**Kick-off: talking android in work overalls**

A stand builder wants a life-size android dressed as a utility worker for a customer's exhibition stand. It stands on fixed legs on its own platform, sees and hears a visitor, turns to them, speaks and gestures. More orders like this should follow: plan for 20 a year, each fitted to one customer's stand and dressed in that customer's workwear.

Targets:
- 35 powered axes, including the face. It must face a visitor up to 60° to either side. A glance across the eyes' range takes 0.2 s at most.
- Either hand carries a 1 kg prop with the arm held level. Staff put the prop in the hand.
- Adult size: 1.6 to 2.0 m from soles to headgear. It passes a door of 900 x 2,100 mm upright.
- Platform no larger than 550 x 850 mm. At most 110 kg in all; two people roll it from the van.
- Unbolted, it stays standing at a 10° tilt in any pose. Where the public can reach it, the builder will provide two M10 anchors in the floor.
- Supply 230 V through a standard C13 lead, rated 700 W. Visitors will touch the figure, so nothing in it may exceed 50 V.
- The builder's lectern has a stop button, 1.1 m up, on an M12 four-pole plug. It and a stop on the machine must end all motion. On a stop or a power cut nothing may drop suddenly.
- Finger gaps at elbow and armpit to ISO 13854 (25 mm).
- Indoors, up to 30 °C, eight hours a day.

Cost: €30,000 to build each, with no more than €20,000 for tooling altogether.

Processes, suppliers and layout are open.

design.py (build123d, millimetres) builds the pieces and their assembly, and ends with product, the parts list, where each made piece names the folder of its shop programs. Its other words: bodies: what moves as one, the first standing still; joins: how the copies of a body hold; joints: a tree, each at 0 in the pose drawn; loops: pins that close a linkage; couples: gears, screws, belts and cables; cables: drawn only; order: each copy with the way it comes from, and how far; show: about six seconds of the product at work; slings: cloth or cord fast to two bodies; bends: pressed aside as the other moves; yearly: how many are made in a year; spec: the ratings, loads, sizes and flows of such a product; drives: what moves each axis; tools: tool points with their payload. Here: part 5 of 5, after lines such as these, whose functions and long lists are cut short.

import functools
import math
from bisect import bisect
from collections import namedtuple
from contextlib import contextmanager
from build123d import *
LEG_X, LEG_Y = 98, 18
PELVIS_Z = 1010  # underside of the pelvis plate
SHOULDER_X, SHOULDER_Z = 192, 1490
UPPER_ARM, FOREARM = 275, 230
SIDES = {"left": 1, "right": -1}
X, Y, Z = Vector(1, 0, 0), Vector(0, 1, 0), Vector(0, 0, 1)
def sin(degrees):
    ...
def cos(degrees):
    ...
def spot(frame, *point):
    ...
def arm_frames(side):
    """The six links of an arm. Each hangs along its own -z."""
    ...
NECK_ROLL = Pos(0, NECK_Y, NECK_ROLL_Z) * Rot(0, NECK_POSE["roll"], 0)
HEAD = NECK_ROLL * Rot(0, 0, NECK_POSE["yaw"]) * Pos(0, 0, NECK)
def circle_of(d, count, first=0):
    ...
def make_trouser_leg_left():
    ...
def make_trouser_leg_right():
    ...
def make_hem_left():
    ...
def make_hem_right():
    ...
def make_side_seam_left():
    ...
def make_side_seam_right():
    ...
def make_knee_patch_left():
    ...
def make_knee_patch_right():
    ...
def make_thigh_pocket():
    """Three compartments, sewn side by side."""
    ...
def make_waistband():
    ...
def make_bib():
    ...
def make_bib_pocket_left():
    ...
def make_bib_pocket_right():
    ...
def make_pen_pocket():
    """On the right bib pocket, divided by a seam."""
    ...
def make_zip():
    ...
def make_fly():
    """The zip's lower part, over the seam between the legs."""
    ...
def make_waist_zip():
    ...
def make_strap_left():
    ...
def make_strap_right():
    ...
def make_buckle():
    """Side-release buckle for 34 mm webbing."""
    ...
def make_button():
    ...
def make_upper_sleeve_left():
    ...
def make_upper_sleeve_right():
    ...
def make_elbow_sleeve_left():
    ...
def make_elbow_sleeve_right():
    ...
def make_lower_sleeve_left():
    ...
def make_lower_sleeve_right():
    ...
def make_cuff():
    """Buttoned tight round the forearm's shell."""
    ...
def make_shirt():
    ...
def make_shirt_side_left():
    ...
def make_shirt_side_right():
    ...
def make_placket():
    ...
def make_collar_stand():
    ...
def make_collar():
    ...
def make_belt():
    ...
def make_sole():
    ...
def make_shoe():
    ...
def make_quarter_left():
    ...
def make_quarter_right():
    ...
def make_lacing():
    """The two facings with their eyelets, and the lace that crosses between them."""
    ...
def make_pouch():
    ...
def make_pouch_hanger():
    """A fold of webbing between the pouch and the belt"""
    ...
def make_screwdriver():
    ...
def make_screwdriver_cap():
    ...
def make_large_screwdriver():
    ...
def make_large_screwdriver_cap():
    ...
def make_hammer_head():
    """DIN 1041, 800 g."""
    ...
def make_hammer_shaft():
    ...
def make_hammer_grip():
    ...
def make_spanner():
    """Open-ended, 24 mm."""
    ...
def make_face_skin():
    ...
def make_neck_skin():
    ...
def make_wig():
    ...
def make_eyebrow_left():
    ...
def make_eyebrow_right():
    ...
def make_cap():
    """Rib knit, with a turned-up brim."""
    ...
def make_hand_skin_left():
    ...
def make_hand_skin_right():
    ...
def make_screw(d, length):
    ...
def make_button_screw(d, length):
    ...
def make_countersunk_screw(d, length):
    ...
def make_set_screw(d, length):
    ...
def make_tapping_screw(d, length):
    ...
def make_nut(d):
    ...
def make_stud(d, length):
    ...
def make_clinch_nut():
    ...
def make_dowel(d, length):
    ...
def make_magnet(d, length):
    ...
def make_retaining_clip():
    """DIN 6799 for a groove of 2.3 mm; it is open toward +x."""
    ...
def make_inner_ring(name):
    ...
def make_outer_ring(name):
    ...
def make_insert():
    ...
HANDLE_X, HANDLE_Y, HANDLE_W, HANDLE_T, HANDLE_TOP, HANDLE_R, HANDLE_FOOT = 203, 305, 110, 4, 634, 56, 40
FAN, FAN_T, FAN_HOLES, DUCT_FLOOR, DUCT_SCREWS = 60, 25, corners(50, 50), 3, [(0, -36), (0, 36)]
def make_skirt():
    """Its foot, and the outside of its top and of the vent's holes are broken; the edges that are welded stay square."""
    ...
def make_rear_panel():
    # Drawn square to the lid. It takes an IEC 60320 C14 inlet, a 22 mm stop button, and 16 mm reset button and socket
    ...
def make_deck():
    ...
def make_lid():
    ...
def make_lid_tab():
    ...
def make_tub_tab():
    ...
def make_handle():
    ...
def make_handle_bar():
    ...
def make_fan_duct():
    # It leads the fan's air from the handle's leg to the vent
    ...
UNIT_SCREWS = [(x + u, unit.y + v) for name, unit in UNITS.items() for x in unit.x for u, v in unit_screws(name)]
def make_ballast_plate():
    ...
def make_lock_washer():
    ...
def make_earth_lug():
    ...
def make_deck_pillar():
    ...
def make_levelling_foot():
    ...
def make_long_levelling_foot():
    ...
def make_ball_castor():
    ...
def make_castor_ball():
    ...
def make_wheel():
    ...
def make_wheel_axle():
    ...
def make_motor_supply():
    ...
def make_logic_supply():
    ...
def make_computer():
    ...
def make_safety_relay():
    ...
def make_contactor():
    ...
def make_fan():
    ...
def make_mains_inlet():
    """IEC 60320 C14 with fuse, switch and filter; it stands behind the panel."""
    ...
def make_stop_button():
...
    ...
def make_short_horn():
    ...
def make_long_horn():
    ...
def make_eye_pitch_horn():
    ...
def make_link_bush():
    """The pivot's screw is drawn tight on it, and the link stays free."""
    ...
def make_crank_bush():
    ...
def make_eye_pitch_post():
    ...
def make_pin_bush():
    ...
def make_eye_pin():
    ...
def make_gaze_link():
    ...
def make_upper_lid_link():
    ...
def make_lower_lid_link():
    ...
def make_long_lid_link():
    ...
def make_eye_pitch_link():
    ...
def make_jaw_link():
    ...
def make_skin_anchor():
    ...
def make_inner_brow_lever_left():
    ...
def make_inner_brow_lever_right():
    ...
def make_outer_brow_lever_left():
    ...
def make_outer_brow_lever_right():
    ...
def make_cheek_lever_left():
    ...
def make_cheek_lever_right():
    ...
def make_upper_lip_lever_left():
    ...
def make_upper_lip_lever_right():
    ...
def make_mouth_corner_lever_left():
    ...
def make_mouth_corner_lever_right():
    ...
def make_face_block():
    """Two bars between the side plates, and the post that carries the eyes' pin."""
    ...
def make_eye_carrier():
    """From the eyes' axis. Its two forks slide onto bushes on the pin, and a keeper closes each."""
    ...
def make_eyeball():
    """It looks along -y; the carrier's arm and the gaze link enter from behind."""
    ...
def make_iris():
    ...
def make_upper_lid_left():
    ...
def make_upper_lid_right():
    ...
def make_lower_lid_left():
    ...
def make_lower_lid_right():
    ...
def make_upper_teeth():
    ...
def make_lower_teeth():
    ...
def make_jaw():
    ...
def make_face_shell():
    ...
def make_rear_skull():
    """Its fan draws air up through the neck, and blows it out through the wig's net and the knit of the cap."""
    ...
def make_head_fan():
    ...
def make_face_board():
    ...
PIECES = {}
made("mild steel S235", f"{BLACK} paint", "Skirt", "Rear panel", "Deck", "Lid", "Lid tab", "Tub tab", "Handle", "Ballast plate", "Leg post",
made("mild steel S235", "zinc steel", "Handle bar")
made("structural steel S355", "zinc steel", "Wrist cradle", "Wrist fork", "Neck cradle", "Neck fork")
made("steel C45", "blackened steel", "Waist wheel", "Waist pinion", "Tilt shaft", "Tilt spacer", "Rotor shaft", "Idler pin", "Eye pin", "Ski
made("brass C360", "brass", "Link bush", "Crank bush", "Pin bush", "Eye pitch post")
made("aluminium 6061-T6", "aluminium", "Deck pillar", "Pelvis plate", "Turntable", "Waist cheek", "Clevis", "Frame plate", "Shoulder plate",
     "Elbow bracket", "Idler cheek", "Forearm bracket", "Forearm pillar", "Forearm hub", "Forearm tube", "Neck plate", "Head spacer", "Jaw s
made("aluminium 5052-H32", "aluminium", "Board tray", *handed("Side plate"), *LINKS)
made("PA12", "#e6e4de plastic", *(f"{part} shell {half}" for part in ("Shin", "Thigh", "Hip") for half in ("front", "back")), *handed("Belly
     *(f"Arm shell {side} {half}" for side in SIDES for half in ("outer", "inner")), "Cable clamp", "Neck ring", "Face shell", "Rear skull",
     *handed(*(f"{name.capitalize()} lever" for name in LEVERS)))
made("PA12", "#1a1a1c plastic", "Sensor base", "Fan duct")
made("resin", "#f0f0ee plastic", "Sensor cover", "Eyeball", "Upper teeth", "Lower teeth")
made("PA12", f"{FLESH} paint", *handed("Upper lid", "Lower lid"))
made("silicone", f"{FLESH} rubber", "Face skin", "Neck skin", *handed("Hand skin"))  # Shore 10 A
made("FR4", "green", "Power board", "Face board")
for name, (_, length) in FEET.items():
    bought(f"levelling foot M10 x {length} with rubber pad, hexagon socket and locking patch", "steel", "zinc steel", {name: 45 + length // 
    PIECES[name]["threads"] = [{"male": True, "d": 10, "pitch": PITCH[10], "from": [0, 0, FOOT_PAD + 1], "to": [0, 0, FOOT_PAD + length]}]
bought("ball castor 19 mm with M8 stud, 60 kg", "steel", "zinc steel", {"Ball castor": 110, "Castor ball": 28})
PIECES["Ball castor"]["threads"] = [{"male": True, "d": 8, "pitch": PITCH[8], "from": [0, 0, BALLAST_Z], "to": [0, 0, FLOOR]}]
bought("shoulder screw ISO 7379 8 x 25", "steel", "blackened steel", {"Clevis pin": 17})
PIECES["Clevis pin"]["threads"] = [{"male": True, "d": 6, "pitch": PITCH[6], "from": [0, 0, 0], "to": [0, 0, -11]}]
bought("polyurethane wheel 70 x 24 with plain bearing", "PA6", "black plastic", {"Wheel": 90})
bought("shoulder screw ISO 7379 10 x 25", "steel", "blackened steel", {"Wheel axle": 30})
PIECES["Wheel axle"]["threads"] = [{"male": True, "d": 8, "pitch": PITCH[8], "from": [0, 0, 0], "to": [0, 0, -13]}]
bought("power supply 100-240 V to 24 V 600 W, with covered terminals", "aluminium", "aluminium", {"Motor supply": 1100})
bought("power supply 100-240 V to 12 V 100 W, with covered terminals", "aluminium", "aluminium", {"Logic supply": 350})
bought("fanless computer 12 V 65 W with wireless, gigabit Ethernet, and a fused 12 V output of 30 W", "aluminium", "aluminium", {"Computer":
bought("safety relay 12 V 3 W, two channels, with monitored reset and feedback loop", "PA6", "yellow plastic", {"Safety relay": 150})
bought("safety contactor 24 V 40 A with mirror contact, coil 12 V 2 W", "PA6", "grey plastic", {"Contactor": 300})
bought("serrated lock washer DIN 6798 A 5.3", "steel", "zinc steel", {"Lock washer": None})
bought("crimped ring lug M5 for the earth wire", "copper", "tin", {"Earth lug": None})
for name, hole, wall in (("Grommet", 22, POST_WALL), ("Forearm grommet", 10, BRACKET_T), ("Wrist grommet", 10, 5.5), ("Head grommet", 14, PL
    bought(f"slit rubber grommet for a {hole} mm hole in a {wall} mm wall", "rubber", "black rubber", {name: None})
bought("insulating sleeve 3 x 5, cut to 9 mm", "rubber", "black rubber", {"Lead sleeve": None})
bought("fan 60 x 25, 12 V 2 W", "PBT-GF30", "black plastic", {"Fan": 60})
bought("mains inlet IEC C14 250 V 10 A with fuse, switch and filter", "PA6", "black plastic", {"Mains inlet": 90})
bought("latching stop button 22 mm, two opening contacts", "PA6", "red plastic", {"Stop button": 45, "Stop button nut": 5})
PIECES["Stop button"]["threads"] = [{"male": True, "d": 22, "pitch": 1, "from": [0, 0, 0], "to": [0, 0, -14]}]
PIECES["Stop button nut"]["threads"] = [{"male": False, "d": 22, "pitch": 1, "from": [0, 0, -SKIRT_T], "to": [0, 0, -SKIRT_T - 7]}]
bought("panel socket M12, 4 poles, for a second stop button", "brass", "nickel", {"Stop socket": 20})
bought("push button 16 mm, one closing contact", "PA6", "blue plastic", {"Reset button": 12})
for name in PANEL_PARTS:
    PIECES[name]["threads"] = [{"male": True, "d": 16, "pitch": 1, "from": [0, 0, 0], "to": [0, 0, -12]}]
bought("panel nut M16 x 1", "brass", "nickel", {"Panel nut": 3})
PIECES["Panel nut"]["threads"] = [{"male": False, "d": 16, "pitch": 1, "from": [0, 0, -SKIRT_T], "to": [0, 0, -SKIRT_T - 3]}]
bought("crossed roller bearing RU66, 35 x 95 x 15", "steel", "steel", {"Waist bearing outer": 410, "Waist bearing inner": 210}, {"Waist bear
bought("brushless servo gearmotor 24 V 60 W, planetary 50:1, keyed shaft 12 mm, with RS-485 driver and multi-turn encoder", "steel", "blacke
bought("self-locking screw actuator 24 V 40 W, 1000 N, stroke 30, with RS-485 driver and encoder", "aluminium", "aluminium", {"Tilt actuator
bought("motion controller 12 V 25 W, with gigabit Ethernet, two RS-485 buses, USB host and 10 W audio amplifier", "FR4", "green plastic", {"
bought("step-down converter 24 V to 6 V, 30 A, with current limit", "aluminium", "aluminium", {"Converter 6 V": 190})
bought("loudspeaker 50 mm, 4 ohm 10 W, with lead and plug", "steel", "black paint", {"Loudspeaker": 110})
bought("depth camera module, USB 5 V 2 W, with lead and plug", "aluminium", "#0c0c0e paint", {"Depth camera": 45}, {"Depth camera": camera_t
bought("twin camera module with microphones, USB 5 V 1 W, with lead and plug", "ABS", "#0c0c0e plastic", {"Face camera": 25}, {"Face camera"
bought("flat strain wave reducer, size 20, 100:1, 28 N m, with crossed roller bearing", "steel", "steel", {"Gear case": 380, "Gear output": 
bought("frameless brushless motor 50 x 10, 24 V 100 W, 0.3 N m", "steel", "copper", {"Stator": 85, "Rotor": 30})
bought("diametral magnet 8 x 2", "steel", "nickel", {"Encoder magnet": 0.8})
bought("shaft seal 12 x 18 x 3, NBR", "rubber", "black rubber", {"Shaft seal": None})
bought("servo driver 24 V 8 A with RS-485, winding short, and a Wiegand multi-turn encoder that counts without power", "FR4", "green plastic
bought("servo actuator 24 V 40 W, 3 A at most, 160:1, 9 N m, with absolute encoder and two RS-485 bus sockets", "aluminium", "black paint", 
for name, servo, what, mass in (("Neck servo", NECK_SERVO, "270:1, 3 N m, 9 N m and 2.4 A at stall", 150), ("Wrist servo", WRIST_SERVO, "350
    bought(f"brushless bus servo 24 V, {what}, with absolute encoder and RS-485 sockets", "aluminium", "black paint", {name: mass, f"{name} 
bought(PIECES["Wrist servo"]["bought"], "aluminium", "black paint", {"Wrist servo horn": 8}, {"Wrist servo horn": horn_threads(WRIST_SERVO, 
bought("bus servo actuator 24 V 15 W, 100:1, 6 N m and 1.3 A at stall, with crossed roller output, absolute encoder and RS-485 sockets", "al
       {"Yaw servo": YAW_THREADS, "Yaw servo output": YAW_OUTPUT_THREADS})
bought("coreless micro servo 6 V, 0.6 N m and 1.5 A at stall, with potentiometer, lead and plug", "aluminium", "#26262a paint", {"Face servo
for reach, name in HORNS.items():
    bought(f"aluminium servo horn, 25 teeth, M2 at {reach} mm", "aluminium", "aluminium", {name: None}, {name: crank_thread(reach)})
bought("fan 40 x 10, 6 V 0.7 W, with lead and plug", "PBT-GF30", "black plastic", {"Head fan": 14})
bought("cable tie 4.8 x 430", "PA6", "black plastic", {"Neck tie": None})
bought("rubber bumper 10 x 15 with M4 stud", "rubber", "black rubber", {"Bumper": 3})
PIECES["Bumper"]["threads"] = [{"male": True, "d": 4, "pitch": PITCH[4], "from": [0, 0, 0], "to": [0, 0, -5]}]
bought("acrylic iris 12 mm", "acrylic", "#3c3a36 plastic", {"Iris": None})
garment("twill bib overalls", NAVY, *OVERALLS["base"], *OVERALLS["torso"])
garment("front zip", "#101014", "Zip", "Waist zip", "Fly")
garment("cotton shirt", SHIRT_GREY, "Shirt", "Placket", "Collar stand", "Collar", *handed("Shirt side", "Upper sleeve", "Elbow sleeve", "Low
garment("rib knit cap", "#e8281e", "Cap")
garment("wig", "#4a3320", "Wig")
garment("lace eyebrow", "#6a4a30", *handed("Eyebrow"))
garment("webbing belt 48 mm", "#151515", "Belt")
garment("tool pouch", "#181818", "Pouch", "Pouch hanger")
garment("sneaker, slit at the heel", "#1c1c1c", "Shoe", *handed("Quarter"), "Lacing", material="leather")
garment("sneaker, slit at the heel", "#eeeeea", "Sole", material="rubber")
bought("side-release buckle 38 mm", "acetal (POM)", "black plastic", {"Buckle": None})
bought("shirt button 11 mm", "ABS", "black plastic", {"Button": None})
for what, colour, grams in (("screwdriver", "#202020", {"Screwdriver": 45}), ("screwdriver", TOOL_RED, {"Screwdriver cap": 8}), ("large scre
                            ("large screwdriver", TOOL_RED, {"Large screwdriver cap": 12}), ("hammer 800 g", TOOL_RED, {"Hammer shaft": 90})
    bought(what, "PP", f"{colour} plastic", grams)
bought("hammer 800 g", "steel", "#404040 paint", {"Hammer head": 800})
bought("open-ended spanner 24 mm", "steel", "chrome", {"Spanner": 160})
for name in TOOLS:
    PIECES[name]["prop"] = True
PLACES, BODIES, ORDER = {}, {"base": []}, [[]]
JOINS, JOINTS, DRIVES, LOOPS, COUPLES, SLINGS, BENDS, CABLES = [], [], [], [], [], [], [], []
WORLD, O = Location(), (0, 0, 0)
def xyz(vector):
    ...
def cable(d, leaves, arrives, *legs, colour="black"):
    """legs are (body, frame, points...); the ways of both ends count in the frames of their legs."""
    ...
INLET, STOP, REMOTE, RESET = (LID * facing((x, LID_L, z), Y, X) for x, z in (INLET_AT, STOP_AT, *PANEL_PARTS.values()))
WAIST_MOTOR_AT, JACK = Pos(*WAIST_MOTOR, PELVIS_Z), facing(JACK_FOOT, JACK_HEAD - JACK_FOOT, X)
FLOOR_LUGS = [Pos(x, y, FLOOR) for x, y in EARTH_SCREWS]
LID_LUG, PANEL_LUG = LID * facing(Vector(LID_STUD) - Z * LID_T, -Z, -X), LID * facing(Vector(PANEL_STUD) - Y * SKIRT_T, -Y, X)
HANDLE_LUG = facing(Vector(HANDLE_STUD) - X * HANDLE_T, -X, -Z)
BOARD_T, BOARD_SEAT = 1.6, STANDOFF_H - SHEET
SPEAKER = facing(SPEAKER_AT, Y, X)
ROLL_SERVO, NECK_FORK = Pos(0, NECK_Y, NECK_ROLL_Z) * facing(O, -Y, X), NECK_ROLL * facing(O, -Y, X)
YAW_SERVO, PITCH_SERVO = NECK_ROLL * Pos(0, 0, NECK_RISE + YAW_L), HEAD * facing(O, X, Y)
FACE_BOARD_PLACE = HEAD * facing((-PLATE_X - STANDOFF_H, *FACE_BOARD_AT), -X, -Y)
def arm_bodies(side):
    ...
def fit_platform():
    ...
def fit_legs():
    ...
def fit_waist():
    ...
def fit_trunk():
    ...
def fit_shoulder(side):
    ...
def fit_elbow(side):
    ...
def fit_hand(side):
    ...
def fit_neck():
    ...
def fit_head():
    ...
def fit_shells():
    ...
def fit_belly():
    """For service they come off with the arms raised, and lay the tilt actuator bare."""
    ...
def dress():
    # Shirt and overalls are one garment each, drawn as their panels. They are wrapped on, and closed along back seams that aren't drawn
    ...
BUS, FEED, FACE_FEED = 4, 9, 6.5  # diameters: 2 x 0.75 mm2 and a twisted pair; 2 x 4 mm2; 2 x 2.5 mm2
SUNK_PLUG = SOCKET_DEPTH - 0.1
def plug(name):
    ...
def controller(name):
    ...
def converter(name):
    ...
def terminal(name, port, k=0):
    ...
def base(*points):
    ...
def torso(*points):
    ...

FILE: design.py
def wire_platform():
    inlet, lug = lambda u: ("base", INLET, (u, 0, -39)), lambda place: ("base", place, (0, -18, 3))
    cable(6, -Z, -Z, inlet(-14), base((94, 410, 152), (60, 360, 125)), terminal("Motor supply", "mains"))
    cable(6, -Z, -Z, inlet(12), base((71, 415, 152), (46, 386, 136)), terminal("Logic supply", "mains"))
    cable(3, -Z, Y, inlet(20), base((112, 436, 138), (112, 438, 116), (106, 450, 96), (100, 452, 58)), lug(FLOOR_LUGS[0]), colour="green")
    # The lid's lead is long enough to lay the lid aside
    cable(3, -Y, Y, lug(LID_LUG), base((140, 340, 190), (60, 270, 150), (-40, 290, 140), (0, 340, 170), (110, 380, 180), (140, 436, 124), (124, 452, 62)), lug(FLOOR_LUGS[1]), colour="green")
    cable(3, -Y, Y, lug(PANEL_LUG), base((138, 486, 88), (136, 458, 72), (136, 451, 56)), lug(FLOOR_LUGS[2]), colour="green")
    cable(3, -Y, Y, lug(HANDLE_LUG), base((194, 385, 76), (188, 425, 84), (170, 452, 74), (156, 452, 56)), lug(FLOOR_LUGS[3]), colour="green")
    cable(FEED, Z, -Z, terminal("Motor supply", "out"), base((105, 310, 150)), terminal("Contactor", "in"), colour="red")
    cable(FEED, Z, -Z, terminal("Contactor", "out"), base((134, 404, 124)), terminal("Contactor", "in", 1), colour="red")
    cable(4, Z, -Z, terminal("Logic supply", "computer"), base((-34, 370, 120)), terminal("Computer", "in"))
    cable(4, Z, -Z, terminal("Logic supply", "relay"), base((46, 374, 156)), terminal("Safety relay", "in"))
    cable(3, Z, X, terminal("Logic supply", "fan"), base((40, 350, 124), (130, 340, 116), (HANDLE_X - HANDLE_T - FAN_T, 337, 98)))
    for k in (0, 1):
        cable(3, Z, -Z, terminal("Safety relay", f"coil {k + 1}"), base((100 + 28 * k, 411 - 8 * k, 146 + 10 * k)), terminal("Contactor", "coil", k))
    for k, (port, place, depth) in enumerate((("stop", STOP, 44), ("remote", REMOTE, 22), ("reset", RESET, 22))):
        cable(4, Z, Z, terminal("Safety relay", port), base((40, 396 + 10 * k, 170 + 6 * k), (spot(place, O).X + 26, 402 + 8 * k, 174 + 6 * k)), ("base", place, (0, 0, SUNK_PLUG - depth)))


def through_leg(side, k):
    """From under the deck up the post, and through the middle of the waist."""
    s, (low, high) = SIDES[side], POST_PORTS
    return [base((s * 133, 240, 62), (s * 104, 130, 58), (s * LEG_X, 66, 58), (s * LEG_X, 35, low), *((s * LEG_X, 12, z) for z in (low + 38, low + 90, high - 90, high - 38)), (s * LEG_X, 35, high),
                 (s * 85, 64, high + 9), (s * 48, 72, high + 9), (s * 19, 40, high + 14), (s * 7, 12, high + 34), (s * 5, 3, PELVIS_Z + 10)), *through_waist(s * 5, 3, k)]


def through_waist(x, y, k):
    return [("turntable", WORLD, (x, y, TABLE_Z + 4)), torso((x * 1.6, 28 + y, 1094), (k, CLAMP_Y - 2, CLAMP_Z - 28), (k, CLAMP_Y, CLAMP_Z - 6), (k, CLAMP_Y, CLAMP_Z + 6))]


def backward(legs):
    return [(body, frame, *points[::-1]) for body, frame, *points in legs[::-1]]


def wire_torso():
    cable(FEED, Z, -Z, terminal("Contactor", "out", 1), base((152, 388, 140), (142, 330, 132), (134, 280, 80)), *through_leg("left", 10), torso((11, 66, 1240)), plug("supply"), colour="red")
    cable(6, Z, -Z, terminal("Computer", "network"), base((-139, 345, 114), (-136, 290, 80)), *through_leg("right", -9), torso((-13, 62, 1184)), controller("network"), colour="blue")
    cable(BUS, Z, X, plug("waist turn"), torso((-4, 54, 1262)), *backward(through_waist(0, -6, 0)), base((0, -8, PELVIS_Z), (4, -40, 935)), ("base", WAIST_MOTOR_AT, Vector(WAIST_MOTOR_SOCKET) + X * SUNK_PLUG))
    cable(BUS, Z, X, plug("waist tilt"), torso((-36, 66, 1262), (-44, 66, 1195), (-50, 30, 1164), (-50, -25, 1164)), ("jack", JACK, Vector(JACK_SOCKET) + X * SUNK_PLUG))
    cable(BUS, Z, -Z, plug("converter"), torso((43, 53, 1271)), converter("in"))
    cable(BUS, Z, -Z, plug("controller"), torso((-68, 58, 1256)), controller("drive bus"))
    cable(3, Z, -Z, controller("Loudspeaker"), torso((-86, 62, 1250), (-84, 66, 1340), (-98, 36, 1378), (-92, -25, 1374), (-70, -44, 1414)), ("torso", SPEAKER, (0, 0, 28)))
    for name, x, lane, camera, way in (("Face camera", 98, 100, (98, -92, 1495), -Y - Z), ("Depth camera", 102, 108, (112, -92, 1499), X - Y)):
        cable(3, Z, way, controller(name),
              torso((0, 76, 1160 + lane), (lane - 30, 68, 1340), (lane, 30, 1378), (lane, -38, 1420), (x, -46, 1478), (x, -58, 1498), (x, -68, 1500), (x, SENSOR_FLOOR - 2, 1500), camera))


def wire_arm(side):
    s = SIDES[side]
    (yoke, root, upper, fore, wrist, _), (yoke_body, root_body, upper_body, fore_body, wrist_body, _) = arm_frames(side), arm_bodies(side)
    on = lambda body, frame, *points: (body, frame, *((s * x, y, z) for x, y, z in points))
    elbow, driver, servo, flank = upper * Pos(0, 0, -UPPER_ARM), DRIVER_SOCKET + SUNK_PLUG, ARM_SERVO_D / 2 - SUNK_PLUG, WRIST_SERVO.w / 2 - SUNK_PLUG
    (inlet, outlet), turner = ARM_SERVO_SOCKETS, FOREARM_SEAT - WRIST_SERVO.h / 2
    coil = lambda angle, z: (29 * cos(angle), 29 * sin(angle), z)  # one loose turn round the forearm's hub
    cable(BUS, Z, X * s, plug(f"{side} pitch"), on("torso", WORLD, (26, 54, 1356), (50, 54, 1450), (56, 26, 1488), (64, 5, 1490), (PITCH_FACE + driver, 0, SHOULDER_Z)))
    cable(BUS, Z, -Y, plug(f"{side} roll"), on("torso", WORLD, (48, 56, 1354), (92, 54, 1420), (112, 48, 1462)), on(yoke_body, yoke, (-62, 48, 14), (-34, 52, 10), (-10, 48, 3), (0, -MODULE_L / 2 - driver, 0)))
    cable(BUS, Z, -Y, plug(f"{side} lower arm"), on("torso", WORLD, (68, 54, 1354), (102, 50, 1410), (118, 46, 1450)), on(yoke_body, yoke, (-58, 46, -6), (-38, 46, -10)),
          on(root_body, root, (-24, 40, -32), (-12, 41, -58), (0, servo, TWIST_FACE - inlet)))
    cable(BUS, Y, -Y, on(root_body, root, (0, servo, TWIST_FACE - outlet), (0, 40, -108)), on(upper_body, upper, (-20, 30, -150), (12, 33, -196), (-4, 42, -252)), on(upper_body, elbow, (-ARM_SERVO_L / 2 - outlet, servo, 0)))
    cable(BUS, Y, -Y, on(upper_body, elbow, (-ARM_SERVO_L / 2 - inlet, servo, 0), (25, 39, 4), (42, 30, 8), (46, 6, 2)), on(fore_body, fore, (46, 2, -24), (40, 22, -48), (22, 31, -68), (-SERVO_SOCKET_Y, flank, turner)))
    cable(BUS, -Y, -Z, on(fore_body, fore, (-SERVO_SOCKET_Y, -flank, turner), (-6, -29, -76), (-24, -22, -78), (-28, -4, -89), (-28, 0, -108), *(coil(a, z) for a, z in ((205, -125), (255, -131), (305, -135), (355, -139)))),
          on(wrist_body, wrist * Pos(0, 0, FOREARM), coil(75, -146), (-18, 26, -151), (-25, 12, -156), (-15, 0, WRIST_PORT + 1), (-3, -1, -169), (1, 0, -180), (0, 0, WRIST_SERVO.l - WRIST_SERVO.nose - FOREARM - SUNK_PLUG)))


def wire_neck():
    """All leads rise inside the neck ring, behind its spokes."""
    flank, (low, high) = NECK_SERVO.w / 2 - SUNK_PLUG, YAW_SOCKETS
    cable(BUS, Z, -X, plug("neck"), torso((4, 54, 1356), (10, 52, 1450), (16, 46, 1516), (29, 30, 1546)), ("torso", ROLL_SERVO, (flank, SERVO_SOCKET_Y, 0)))
    cable(BUS, -X, -Y, ("torso", ROLL_SERVO, (-flank, SERVO_SOCKET_Y, 0), (-32, -3, -14)), ("neck fork", NECK_ROLL, (-20, 35, 10)), ("neck fork", YAW_SERVO, (0, YAW_D / 2 - SUNK_PLUG, low)))
    cable(BUS, Y, -Y, ("neck fork", YAW_SERVO, (0, YAW_D / 2 - SUNK_PLUG, high), (4, 40, high + 14)), ("neck", HEAD, (8, 44, -46), (4, 36, -18), (0, flank, SERVO_SOCKET_Y)))
    cable(FACE_FEED, Z, Y, converter("out"), torso((52, 72, 1290), (10, 70, 1380), (-8, 86, 1440), (-8, 52, 1500), (-10, 48, 1545), (-18, 54, 1590)), ("head", HEAD, (-36, 42, -66), (-49, 34, -24), (-45, 36, 20)),
          ("head", FACE_BOARD_PLACE, (FACE_INPUT[0], -FACE_BOARD[1] / 2 - 12, 5), (FACE_INPUT[0], -FACE_BOARD[1] / 2 + 1, 5)), colour="red")
    cable(3, Z, -Z, controller("face bus"), torso((-70, 68, 1280), (-36, 66, 1380), (-18, 84, 1440), (-13, 46, 1496), (-18, 46, 1545), (-24, 48, 1590)), ("head", HEAD, (-40, 34, -66), (-52, 25, -30), (-53, 28, 20), (-52, 46, 66)),
          ("head", FACE_BOARD_PLACE, (*FACE_BUS, BOARD_T)))
    cable(1.5, -X, -Z, ("head", HEAD * HEAD_FAN_AT, (-HEAD_FAN / 2, 8, 2)), ("head", HEAD, (-32, 76, 94), (-43, 66, 96)), ("head", FACE_BOARD_PLACE, (*FAN_PLUG, BOARD_T)), colour="orange")


# Leads of the face servos, drawn for the left: the way they leave, and points as far as the plate's port
LEADS = {"inner brow": (-Z, (33, -44, 92), (34, -40, 83), (36, -29, 79)), "upper lip": (Z, (37, -44, 3), (37, -41, 10), (38, -31, 30), (38, -24, 62)), "upper lid": (Z, (37, -4, 62), (38, -8, 73)),
         "lower lid": (Z, (37, 13, 62), (37, 8, 68), (37, -5, 71)), "eye pitch": (Y, (37, -11, 116), (39, -1, 108), (40, -7, 88)), "eye": (Y, (40, -46, 68), (44, -36, 66), (40, -26, 72)),
         "outer brow": (-X, (10.1, -16, 98), (3, -14, 92), (0, -14, 83)), "cheek": (-X, (10.1, -46, 14), (3, -40, 18), (3, -30, 40), (3, -20, 66)),
         "mouth corner": (-X, (10.1, -46, -20), (3, -41, -14), (4, -28, 10), (5, -24, 40), (5, -16, 66)), "jaw": (-X, (10.1, 44, -12), (3, 43, -4), (2, 34, 44), (2, 4, 72))}

# On the right, those outside the plate go straight to the board
RIGHT_LEADS = {"inner brow": (-Z, (-33, -44, 92), (-34, -40, 83), (-40, -20, 82)), "upper lip": (Z, (-37, -44, 3), (-37, -41, 10), (-38, -31, 30), (-46, -14, 62)), "upper lid": (-Y, (-37, 13, 55), (-43, 4, 57)),
               "lower lid": (-Y, (-37, 13, 35), (-43, 4, 42), (-47, 8, 60)), "eye": (Y, (-40, -46, 68), (-45, -37, 65), (-50, -28, 52), (-52, -12, 54), (-49, -2, 66))}


def wire_face():
    plugs, slots = iter(SERVO_PLUGS), iter(circle_of(7.6, 9) + circle_of(2.8, 4))
    for side, s in SIDES.items():
        for name in (*SEATS[side], "eye"):
            if side == "right" and name in RIGHT_LEADS:
                way, first, *rest = RIGHT_LEADS[name]
            else:
                way, *points = LEADS[name]
                y, z = (a + b for a, b in zip(HEAD_PORT, next(slots)))
                first, *rest = [(s * x, y, z) for x, y, z in points] + [(x, y, z) for x in ((29, 20) if way != -X else ()) + (-14, -22, -31)] + [(-42, y + 6, z + 3)]
                way = Vector(s * way.X, way.Y, way.Z)
            u, v = next(plugs)
            cable(1.5, way, -Z, ("eye carrier" if name == "eye" else "head", HEAD, first), ("head", HEAD, *rest), ("head", FACE_BOARD_PLACE, (u + 7, v * 0.85, 12), (u, v, BOARD_T)), colour="orange")


fit_platform()
fit_legs()
fit_waist()
fit_trunk()
fit_belly()
for side in SIDES:
    fit_shoulder(side)
    fit_elbow(side)
    fit_hand(side)
fit_neck()
fit_head()
fit_shells()
dress()
wire_platform()
wire_torso()
for side in SIDES:
    wire_arm(side)
wire_neck()
wire_face()


def both(joint, angle):
    return {f"{side} {joint}": angle for side in SIDES}


def copies(name, piece):
    return [place * piece for place in PLACES[name]]


if __name__ == "__main__":
    assembly = Compound(children=[
        PLACES["Ballast plate"][0] * make_ballast_plate(),  # Ballast plate-1
        *copies("Ball castor", make_ball_castor()),  # Ball castor
        *copies("Castor ball", make_castor_ball()),  # Castor ball
        *copies("Levelling foot", make_levelling_foot()),  # Levelling foot
        *copies("Long levelling foot", make_long_levelling_foot()),  # Long levelling foot
        *copies("Wheel", make_wheel()),  # Wheel
        *copies("Wheel axle", make_wheel_axle()),  # Wheel axle
        *copies("Deck pillar", make_deck_pillar()),  # Deck pillar
        *copies("Screw M4x20", make_screw(4, 20)),  # Screw M4x20
        *copies("Lock washer", make_lock_washer()),  # Lock washer
        *copies("Earth lug", make_earth_lug()),  # Earth lug
        *copies("Screw M5x10", make_screw(5, 10)),  # Screw M5x10
        PLACES["Skirt"][0] * make_skirt(),  # Skirt-1
        PLACES["Deck"][0] * make_deck(),  # Deck-1
        PLACES["Rear panel"][0] * make_rear_panel(),  # Rear panel-1
        *copies("Lid tab", make_lid_tab()),  # Lid tab
        *copies("Tub tab", make_tub_tab()),  # Tub tab
        *copies("Stud M5x12", make_stud(5, 12)),  # Stud M5x12
        *copies("Nut M5", make_nut(5)),  # Nut M5
        PLACES["Mains inlet"][0] * make_mains_inlet(),  # Mains inlet-1
        *copies("Button screw M3x12", make_button_screw(3, 12)),  # Button screw M3x12
        *copies("Nut M3", make_nut(3)),  # Nut M3
        PLACES["Stop button"][0] * make_stop_button(),  # Stop button-1
        PLACES["Stop button nut"][0] * make_stop_button_nut(),  # Stop button nut-1
        PLACES["Stop socket"][0] * make_stop_socket(),  # Stop socket-1
        *copies("Panel nut", make_panel_nut()),  # Panel nut
        PLACES["Reset button"][0] * make_reset_button(),  # Reset button-1
        *copies("Countersunk screw M4x12", make_countersunk_screw(4, 12)),  # Countersunk screw M4x12
        *copies("Screw M5x12", make_screw(5, 12)),  # Screw M5x12
        PLACES["Motor supply"][0] * make_motor_supply(),  # Motor supply-1
        *copies("Screw M4x10", make_screw(4, 10)),  # Screw M4x10
        PLACES["Computer"][0] * make_computer(),  # Computer-1
        PLACES["Logic supply"][0] * make_logic_supply(),  # Logic supply-1
        PLACES["Safety relay"][0] * make_safety_relay(),  # Safety relay-1
        *copies("Contactor", make_contactor()),  # Contactor
        PLACES["Handle"][0] * make_handle(),  # Handle-1
        PLACES["Fan duct"][0] * make_fan_duct(),  # Fan duct-1
        *copies("Screw M4x6", make_screw(4, 6)),  # Screw M4x6
        *copies("Handle bar", make_handle_bar()),  # Handle bar
        *copies("Screw M6x20", make_screw(6, 20)),  # Screw M6x20
        PLACES["Fan"][0] * make_fan(),  # Fan-1
        *copies("Screw M4x30", make_screw(4, 30)),  # Screw M4x30
        PLACES["Lid"][0] * make_lid(),  # Lid-1
        *copies("Button screw M4x8", make_button_screw(4, 8)),  # Button screw M4x8
        *copies("Leg post", make_leg_post()),  # Leg post
        *copies("Post flange", make_post_flange()),  # Post flange
        *copies("Grommet", make_grommet()),  # Grommet
        *copies("Screw M8x20", make_screw(8, 20)),  # Screw M8x20
        *copies("Sole", make_sole()),  # Sole
        *copies("Shoe", make_shoe()),  # Shoe
        *copies("Quarter left", make_quarter_left()),  # Quarter left
        *copies("Quarter right", make_quarter_right()),  # Quarter right
        *copies("Lacing", make_lacing()),  # Lacing
        PLACES["Pelvis plate"][0] * make_pelvis_plate(),  # Pelvis plate-1
        PLACES["Waist bearing outer"][0] * make_waist_bearing_outer(),  # Waist bearing outer-1
        PLACES["Waist bearing inner"][0] * make_waist_bearing_inner(),  # Waist bearing inner-1
        PLACES["Waist motor"][0] * make_waist_motor(),  # Waist motor-1
        PLACES["Waist motor shaft"][0] * make_waist_motor_shaft(),  # Waist motor shaft-1
        PLACES["Waist wheel"][0] * make_waist_wheel(),  # Waist wheel-1
        PLACES["Waist pinion"][0] * make_waist_pinion(),  # Waist pinion-1
        PLACES["Set screw M4x5"][0] * make_set_screw(4, 5),  # Set screw M4x5-1
        PLACES["Turntable"][0] * make_turntable(),  # Turntable-1
        *copies("Dowel 4x16", make_dowel(4, 16)),  # Dowel 4x16
        *copies("Waist cheek", make_waist_cheek()),  # Waist cheek
        *copies("Inner ring 6001", make_inner_ring(6001)),  # Inner ring 6001
        *copies("Outer ring 6001", make_outer_ring(6001)),  # Outer ring 6001
        *copies("Screw M5x16", make_screw(5, 16)),  # Screw M5x16
        *copies("Clevis", make_clevis()),  # Clevis
        *copies("Screw M4x35", make_screw(4, 35)),  # Screw M4x35
        PLACES["Spine"][0] * make_spine(),  # Spine-1
        PLACES["Tilt spacer"][0] * make_tilt_spacer(),  # Tilt spacer-1
        *copies("Frame plate", make_frame_plate()),  # Frame plate
        *copies("Screw M6x70", make_screw(6, 70)),  # Screw M6x70
        *copies("Nut M6", make_nut(6)),  # Nut M6
        *copies("Screw M5x8", make_screw(5, 8)),  # Screw M5x8
        PLACES["Cable clamp"][0] * make_cable_clamp(),  # Cable clamp-1
        *copies("Screw M4x8", make_screw(4, 8)),  # Screw M4x8
        PLACES["Neck plate"][0] * make_neck_plate(),  # Neck plate-1
        *copies("Screw M4x12", make_screw(4, 12)),  # Screw M4x12
        PLACES["Tilt shaft"][0] * make_tilt_shaft(),  # Tilt shaft-1
        PLACES["Nut M10"][0] * make_nut(10),  # Nut M10-1
        PLACES["Tilt actuator"][0] * make_tilt_actuator(),  # Tilt actuator-1
        PLACES["Tilt actuator rod"][0] * make_tilt_actuator_rod(),  # Tilt actuator rod-1
        *copies("Clevis pin", make_clevis_pin()),  # Clevis pin
        PLACES["Board tray"][0] * make_board_tray(),  # Board tray-1

        *copies("Standoff M3x8", make_standoff(8)),  # Standoff M3x8
        *copies("Clinch nut M3", make_clinch_nut()),  # Clinch nut M3
        PLACES["Power board"][0] * make_power_board(),  # Power board-1
        PLACES["Motion controller"][0] * make_motion_controller(),  # Motion controller-1
        *copies("Screw M3x6", make_screw(3, 6)),  # Screw M3x6
        PLACES["Converter 6 V"][0] * make_converter_6_v(),  # Converter 6 V-1
        *copies("Screw M3x8", make_screw(3, 8)),  # Screw M3x8
        PLACES["Belly shell left"][0] * make_belly_shell_left(),  # Belly shell left-1
        PLACES["Belly shell right"][0] * make_belly_shell_right(),  # Belly shell right-1
        *copies("Motor housing", make_motor_housing()),  # Motor housing
        *copies("Inner ring 6800", make_inner_ring(6800)),  # Inner ring 6800
        *copies("Outer ring 6800", make_outer_ring(6800)),  # Outer ring 6800
        *copies("Lead sleeve", make_lead_sleeve()),  # Lead sleeve
        *copies("Stator", make_stator()),  # Stator
        *copies("Rotor shaft", make_rotor_shaft()),  # Rotor shaft
        *copies("Rotor", make_rotor()),  # Rotor
        *copies("Encoder magnet", make_encoder_magnet()),  # Encoder magnet
        *copies("Seal plate", make_seal_plate()),  # Seal plate
        *copies("Shaft seal", make_shaft_seal()),  # Shaft seal
        *copies("Dowel 2x14", make_dowel(2, 14)),  # Dowel 2x14
        *copies("Gear case", make_gear_case()),  # Gear case
        *copies("Gear output", make_gear_output()),  # Gear output
        *copies("Wave generator", make_wave_generator()),  # Wave generator
        *copies("Inner ring 684", make_inner_ring(684)),  # Inner ring 684
        *copies("Outer ring 684", make_outer_ring(684)),  # Outer ring 684
        *copies("Screw M3x25", make_screw(3, 25)),  # Screw M3x25
        *copies("Joint driver", make_joint_driver()),  # Joint driver
        *copies("Screw M2x6", make_screw(2, 6)),  # Screw M2x6
        *copies("Shoulder plate", make_shoulder_plate()),  # Shoulder plate
        *copies("Screw M4x16", make_screw(4, 16)),  # Screw M4x16
        *copies("Shoulder yoke", make_shoulder_yoke()),  # Shoulder yoke
        *copies("Button screw M4x16", make_button_screw(4, 16)),  # Button screw M4x16
        *copies("Arm root", make_arm_root()),  # Arm root
        *copies("Arm servo", make_arm_servo()),  # Arm servo
        *copies("Arm servo output", make_arm_servo_output()),  # Arm servo output
        PLACES["Arm shell left inner"][0] * make_arm_shell_left_inner(),  # Arm shell left inner-1
        *copies("Upper arm tube", make_upper_arm_tube()),  # Upper arm tube
        *copies("Elbow bracket", make_elbow_bracket()),  # Elbow bracket
        *copies("Idler pin", make_idler_pin()),  # Idler pin
        *copies("Forearm bracket", make_forearm_bracket()),  # Forearm bracket
        *copies("Wrist servo", make_wrist_servo()),  # Wrist servo
        *copies("Wrist servo horn", make_wrist_servo_horn()),  # Wrist servo horn
        *copies("Screw M2.5x12", make_screw(2.5, 12)),  # Screw M2.5x12
        *copies("Forearm hub", make_forearm_hub()),  # Forearm hub
        *copies("Inner ring 6805", make_inner_ring(6805)),  # Inner ring 6805
        *copies("Outer ring 6805", make_outer_ring(6805)),  # Outer ring 6805
        *copies("Forearm grommet", make_forearm_grommet()),  # Forearm grommet
        *copies("Forearm pillar", make_forearm_pillar()),  # Forearm pillar
        *copies("Screw M3x16", make_screw(3, 16)),  # Screw M3x16
        *copies("Forearm tube", make_forearm_tube()),  # Forearm tube
        *copies("Wrist grommet", make_wrist_grommet()),  # Wrist grommet
        *copies("Idler cheek", make_idler_cheek()),  # Idler cheek
        *copies("Inner ring 6802", make_inner_ring(6802)),  # Inner ring 6802
        *copies("Outer ring 6802", make_outer_ring(6802)),  # Outer ring 6802
        *copies("Forearm shell", make_forearm_shell()),  # Forearm shell
        PLACES["Arm shell left outer"][0] * make_arm_shell_left_outer(),  # Arm shell left outer-1
        *copies("Wrist cradle", make_wrist_cradle()),  # Wrist cradle
        *copies("Wrist servo horns", make_wrist_servo_horns()),  # Wrist servo horns
        *copies("Screw M2.5x6", make_screw(2.5, 6)),  # Screw M2.5x6
        PLACES["Hand core left"][0] * make_hand_core_left(),  # Hand core left-1
        *copies("Insert M3x4", make_insert()),  # Insert M3x4
        *copies("Wrist fork", make_wrist_fork()),  # Wrist fork
        *copies("Screw M2x5", make_screw(2, 5)),  # Screw M2x5
        PLACES["Hand skin left"][0] * make_hand_skin_left(),  # Hand skin left-1
        PLACES["Arm shell right inner"][0] * make_arm_shell_right_inner(),  # Arm shell right inner-1
        PLACES["Arm shell right outer"][0] * make_arm_shell_right_outer(),  # Arm shell right outer-1
        PLACES["Hand core right"][0] * make_hand_core_right(),  # Hand core right-1
        PLACES["Hand skin right"][0] * make_hand_skin_right(),  # Hand skin right-1
        *copies("Bumper", make_bumper()),  # Bumper
        *copies("Neck cradle", make_neck_cradle()),  # Neck cradle
        *copies("Neck servo", make_neck_servo()),  # Neck servo
        *copies("Neck servo horns", make_neck_servo_horns()),  # Neck servo horns
        PLACES["Neck fork"][0] * make_neck_fork(),  # Neck fork-1
        PLACES["Yaw servo"][0] * make_yaw_servo(),  # Yaw servo-1
        PLACES["Yaw servo output"][0] * make_yaw_servo_output(),  # Yaw servo output-1
        PLACES["Neck ring"][0] * make_neck_ring(),  # Neck ring-1
        *copies("Screw M3x10", make_screw(3, 10)),  # Screw M3x10
        PLACES["Neck skin"][0] * make_neck_skin(),  # Neck skin-1
        PLACES["Neck tie"][0] * make_neck_tie(),  # Neck tie-1
        PLACES["Face block"][0] * make_face_block(),  # Face block-1
        PLACES["Eye pin"][0] * make_eye_pin(),  # Eye pin-1
        PLACES["Upper teeth"][0] * make_upper_teeth(),  # Upper teeth-1
        *copies("Pin bush", make_pin_bush()),  # Pin bush
        PLACES["Upper lid left"][0] * make_upper_lid_left(),  # Upper lid left-1
        PLACES["Upper lid link"][0] * make_upper_lid_link(),  # Upper lid link-1
        *copies("Link bush", make_link_bush()),  # Link bush
        *copies("Tapping screw 2.2x7", make_tapping_screw(2.2, 7)),  # Tapping screw 2.2x7
        PLACES["Lower lid left"][0] * make_lower_lid_left(),  # Lower lid left-1
        PLACES["Lower lid link"][0] * make_lower_lid_link(),  # Lower lid link-1
        *copies("Retaining clip 2.3", make_retaining_clip()),  # Retaining clip 2.3
        PLACES["Upper lid right"][0] * make_upper_lid_right(),  # Upper lid right-1
        *copies("Long lid link", make_long_lid_link()),  # Long lid link
        PLACES["Lower lid right"][0] * make_lower_lid_right(),  # Lower lid right-1
        PLACES["Eye carrier"][0] * make_eye_carrier(),  # Eye carrier-1
        PLACES["Eye pitch link"][0] * make_eye_pitch_link(),  # Eye pitch link-1
        *copies("Face servo", make_face_servo()),  # Face servo
        *copies("Face servo spline", make_face_servo_spline()),  # Face servo spline
        *copies("Short horn", make_short_horn()),  # Short horn
        *copies("Eyeball", make_eyeball()),  # Eyeball
        *copies("Iris", make_iris()),  # Iris
        *copies("Dowel 2x20", make_dowel(2, 20)),  # Dowel 2x20
        *copies("Gaze link", make_gaze_link()),  # Gaze link
        *copies("Dowel 2x16", make_dowel(2, 16)),  # Dowel 2x16
        *copies("Dowel 2x8", make_dowel(2, 8)),  # Dowel 2x8
        PLACES["Side plate left"][0] * make_side_plate_left(),  # Side plate left-1
        *copies("Standoff M3x18", make_standoff(18)),  # Standoff M3x18
        *copies("Head grommet", make_head_grommet()),  # Head grommet
        *copies("Screw M2x4", make_screw(2, 4)),  # Screw M2x4
        *copies("Jaw stud", make_jaw_stud()),  # Jaw stud
        *copies("Long horn", make_long_horn()),  # Long horn
        PLACES["Inner brow lever left"][0] * make_inner_brow_lever_left(),  # Inner brow lever left-1
        *copies("Magnet 5x2", make_magnet(5, 2)),  # Magnet 5x2
        *copies("Crank bush", make_crank_bush()),  # Crank bush
        *copies("Screw M2x10", make_screw(2, 10)),  # Screw M2x10
        PLACES["Upper lip lever left"][0] * make_upper_lip_lever_left(),  # Upper lip lever left-1
        PLACES["Eye pitch horn"][0] * make_eye_pitch_horn(),  # Eye pitch horn-1
        *copies("Tapping screw 2.9x9.5", make_tapping_screw(2.9, 9.5)),  # Tapping screw 2.9x9.5
        PLACES["Outer brow lever left"][0] * make_outer_brow_lever_left(),  # Outer brow lever left-1
        PLACES["Cheek lever left"][0] * make_cheek_lever_left(),  # Cheek lever left-1
        PLACES["Mouth corner lever left"][0] * make_mouth_corner_lever_left(),  # Mouth corner lever left-1
        PLACES["Eye pitch post"][0] * make_eye_pitch_post(),  # Eye pitch post-1
        PLACES["Screw M2x16"][0] * make_screw(2, 16),  # Screw M2x16-1
        *copies("Head spacer", make_head_spacer()),  # Head spacer
        PLACES["Side plate right"][0] * make_side_plate_right(),  # Side plate right-1
        PLACES["Face board"][0] * make_face_board(),  # Face board-1
        PLACES["Inner brow lever right"][0] * make_inner_brow_lever_right(),  # Inner brow lever right-1
        PLACES["Upper lip lever right"][0] * make_upper_lip_lever_right(),  # Upper lip lever right-1
        PLACES["Outer brow lever right"][0] * make_outer_brow_lever_right(),  # Outer brow lever right-1
        PLACES["Cheek lever right"][0] * make_cheek_lever_right(),  # Cheek lever right-1
        PLACES["Mouth corner lever right"][0] * make_mouth_corner_lever_right(),  # Mouth corner lever right-1
        PLACES["Jaw"][0] * make_jaw(),  # Jaw-1
        PLACES["Lower teeth"][0] * make_lower_teeth(),  # Lower teeth-1
        PLACES["Jaw link"][0] * make_jaw_link(),  # Jaw link-1
        PLACES["Face shell"][0] * make_face_shell(),  # Face shell-1
        PLACES["Rear skull"][0] * make_rear_skull(),  # Rear skull-1
        PLACES["Head fan"][0] * make_head_fan(),  # Head fan-1
        *copies("Tapping screw 2.9x16", make_tapping_screw(2.9, 16)),  # Tapping screw 2.9x16
        *copies("Skin anchor", make_skin_anchor()),  # Skin anchor
        PLACES["Face skin"][0] * make_face_skin(),  # Face skin-1
        PLACES["Wig"][0] * make_wig(),  # Wig-1
        PLACES["Eyebrow left"][0] * make_eyebrow_left(),  # Eyebrow left-1
        PLACES["Eyebrow right"][0] * make_eyebrow_right(),  # Eyebrow right-1
        PLACES["Cap"][0] * make_cap(),  # Cap-1
        *copies("Shin shell front", make_shin_shell_front()),  # Shin shell front
        *copies("Thigh shell front", make_thigh_shell_front()),  # Thigh shell front
        PLACES["Hip shell front"][0] * make_hip_shell_front(),  # Hip shell front-1
        *copies("Shin shell back", make_shin_shell_back()),  # Shin shell back
        *copies("Thigh shell back", make_thigh_shell_back()),  # Thigh shell back
        PLACES["Hip shell back"][0] * make_hip_shell_back(),  # Hip shell back-1
        PLACES["Chest shell"][0] * make_chest_shell(),  # Chest shell-1
        PLACES["Loudspeaker"][0] * make_loudspeaker(),  # Loudspeaker-1
        PLACES["Sensor base"][0] * make_sensor_base(),  # Sensor base-1
        PLACES["Depth camera"][0] * make_depth_camera(),  # Depth camera-1
        PLACES["Face camera"][0] * make_face_camera(),  # Face camera-1
        PLACES["Sensor cover"][0] * make_sensor_cover(),  # Sensor cover-1
        PLACES["Back shell"][0] * make_back_shell(),  # Back shell-1
        PLACES["Back hatch"][0] * make_back_hatch(),  # Back hatch-1
        PLACES["Shirt"][0] * make_shirt(),  # Shirt-1
        PLACES["Placket"][0] * make_placket(),  # Placket-1
        PLACES["Collar stand"][0] * make_collar_stand(),  # Collar stand-1
        PLACES["Collar"][0] * make_collar(),  # Collar-1
        PLACES["Shirt side left"][0] * make_shirt_side_left(),  # Shirt side left-1
        PLACES["Upper sleeve left"][0] * make_upper_sleeve_left(),  # Upper sleeve left-1
        PLACES["Elbow sleeve left"][0] * make_elbow_sleeve_left(),  # Elbow sleeve left-1
        PLACES["Lower sleeve left"][0] * make_lower_sleeve_left(),  # Lower sleeve left-1
        *copies("Cuff", make_cuff()),  # Cuff
        PLACES["Shirt side right"][0] * make_shirt_side_right(),  # Shirt side right-1
        PLACES["Upper sleeve right"][0] * make_upper_sleeve_right(),  # Upper sleeve right-1
        PLACES["Elbow sleeve right"][0] * make_elbow_sleeve_right(),  # Elbow sleeve right-1
        PLACES["Lower sleeve right"][0] * make_lower_sleeve_right(),  # Lower sleeve right-1
        *copies("Button", make_button()),  # Button
        PLACES["Trouser leg left"][0] * make_trouser_leg_left(),  # Trouser leg left-1
        PLACES["Trouser leg right"][0] * make_trouser_leg_right(),  # Trouser leg right-1
        PLACES["Hem left"][0] * make_hem_left(),  # Hem left-1
        PLACES["Hem right"][0] * make_hem_right(),  # Hem right-1
        PLACES["Side seam left"][0] * make_side_seam_left(),  # Side seam left-1
        PLACES["Side seam right"][0] * make_side_seam_right(),  # Side seam right-1
        PLACES["Knee patch left"][0] * make_knee_patch_left(),  # Knee patch left-1
        PLACES["Knee patch right"][0] * make_knee_patch_right(),  # Knee patch right-1
        PLACES["Thigh pocket"][0] * make_thigh_pocket(),  # Thigh pocket-1
        PLACES["Waistband"][0] * make_waistband(),  # Waistband-1
        PLACES["Bib"][0] * make_bib(),  # Bib-1
        PLACES["Bib pocket left"][0] * make_bib_pocket_left(),  # Bib pocket left-1
        PLACES["Bib pocket right"][0] * make_bib_pocket_right(),  # Bib pocket right-1
        PLACES["Strap left"][0] * make_strap_left(),  # Strap left-1
        PLACES["Strap right"][0] * make_strap_right(),  # Strap right-1
        PLACES["Pen pocket"][0] * make_pen_pocket(),  # Pen pocket-1
        PLACES["Fly"][0] * make_fly(),  # Fly-1
        PLACES["Waist zip"][0] * make_waist_zip(),  # Waist zip-1
        PLACES["Zip"][0] * make_zip(),  # Zip-1
        *copies("Buckle", make_buckle()),  # Buckle
        PLACES["Belt"][0] * make_belt(),  # Belt-1
        PLACES["Pouch"][0] * make_pouch(),  # Pouch-1
        PLACES["Pouch hanger"][0] * make_pouch_hanger(),  # Pouch hanger-1
        PLACES["Large screwdriver"][0] * make_large_screwdriver(),  # Large screwdriver-1
        PLACES["Large screwdriver cap"][0] * make_large_screwdriver_cap(),  # Large screwdriver cap-1
        *copies("Screwdriver", make_screwdriver()),  # Screwdriver
        *copies("Screwdriver cap", make_screwdriver_cap()),  # Screwdriver cap
        PLACES["Hammer head"][0] * make_hammer_head(),  # Hammer head-1
        PLACES["Hammer shaft"][0] * make_hammer_shaft(),  # Hammer shaft-1
        PLACES["Hammer grip"][0] * make_hammer_grip(),  # Hammer grip-1
        PLACES["Spanner"][0] * make_spanner(),  # Spanner-1
    ])


product = {
    "name": "Exhibition android in work overalls",
    "yearly": 20,
    "pieces": PIECES,
    "bodies": BODIES,
    "joins": JOINS,
    "joints": JOINTS,
    "loops": LOOPS,
    "couples": COUPLES,
    "drives": DRIVES,
    "slings": SLINGS,
    "bends": BENDS,
    # Mains, 230 V, 3 A with the drive rail held to 21 A: inlet with fuse and switch > both supplies (6 mm cords); earth to the ballast plate, and on to tub, lid and handle (green leads).
    # Drive rail, 24 V 25 A, held to 21 A by the controller: motor supply > two contactors in series > 2 x 4 mm2 up the left leg > XT60 plug of the power board.
    #   Its ten outlets are alike: 24 V behind 7.5 A, ground and the RS-485 pair. Each feeds one 4 mm cable of 2 x 0.75 mm2 (10 A) and a pair.
    #   Shoulder pitch and roll drivers, an outlet each: 4.2 A rated; 8 A in the winding and 5 A from the rail at peak torque. They read their encoder magnets.
    #   Each lower arm: twist > elbow > forearm turn > wrist, from socket to socket; 3 + 3 + 1.2 + 1.2 = 8.4 A if all stall, which the fuse bears for minutes.
    #   Neck: roll > yaw > pitch, 2.4 + 1.3 + 2.4 = 6.1 A at stall. Waist gearmotor, 5 A; tilt actuator, 3.5 A; face converter, 2.5 A rated, 7.5 A as all servos start.
    #   The actuator locks itself; the other drives have no brake, and short their windings, so that a raised arm sinks slowly.
    # Face rail, 6 V 30 A: converter > 2 x 2.5 mm2 > XT30 plug of the face board, which pulses the 18 micro servos: 9 A rated, 27 A as all start.
    #   Each servo (1.5 mm lead) and the head's fan have a self-resetting fuse of 0.75 A.
    # Logic rail, 12 V 8.5 A: logic supply > computer (5.4 A), fan and safety relay.
    #   Computer > Ethernet and 12 V on 2 x 0.5 mm2, in one sleeve up the right leg > motion controller, 25 W > drives' bus, face bus, both cameras with the microphones (USB, 3 W), and the loudspeaker (10 W).
    # Stop: both channels of the safety relay run through the stop button and through the socket for a second one, which stands at the lectern, 1.1 m up.
    #   Either drops both contactors, and with them the drive and face rails. They close again only at the reset button, and only if both mirror contacts had closed.
    "cables": CABLES,
    "order": ORDER[0],
    "tools": [{"on": f"Hand core {side}-1", "at": xyz(spot(arm_frames(side)[5], 0, 0, -80)), "payload_kg": 1} for side in SIDES],
    "show": [
        {"move": {"waist turn": 15, "neck yaw": 30, **both("eye yaw", 12), "right shoulder pitch": 45, "right shoulder roll": 15, "right elbow": 70, "right forearm turn": 30,
                  **both("inner brow", 10), **both("outer brow", 8), "jaw": 8}, "seconds": 1.6},
        {"move": {"right arm twist": -30, "right wrist": 14, "neck roll": 8, "jaw": 0, **both("upper lid", 38), **both("mouth corner", 10), **both("cheek", 8), **both("upper lip", 5)}, "seconds": 0.7},
        {"move": {"right arm twist": 15, "right wrist": -14, "jaw": 10, **both("upper lid", 0), **both("inner brow", 0), **both("outer brow", 0)}, "seconds": 0.7},
        {"move": {"waist turn": -15, "waist tilt": 7, "neck yaw": -15, "neck roll": 0, "head pitch": 10, "eye pitch": 8, **both("eye yaw", -10), "jaw": 3, "right shoulder pitch": 10, "right elbow": 20,
                  "left shoulder pitch": 40, "left shoulder roll": 20, "left arm twist": 20, "left elbow": 25, "left forearm turn": -110, "left wrist": -12}, "seconds": 1.8},
        {"move": {axis["joint"]: 0 for axis in DRIVES}, "seconds": 1.5},
    ],
    "spec": {"grams": 89000, "volts": 230, "watts": 700},
}
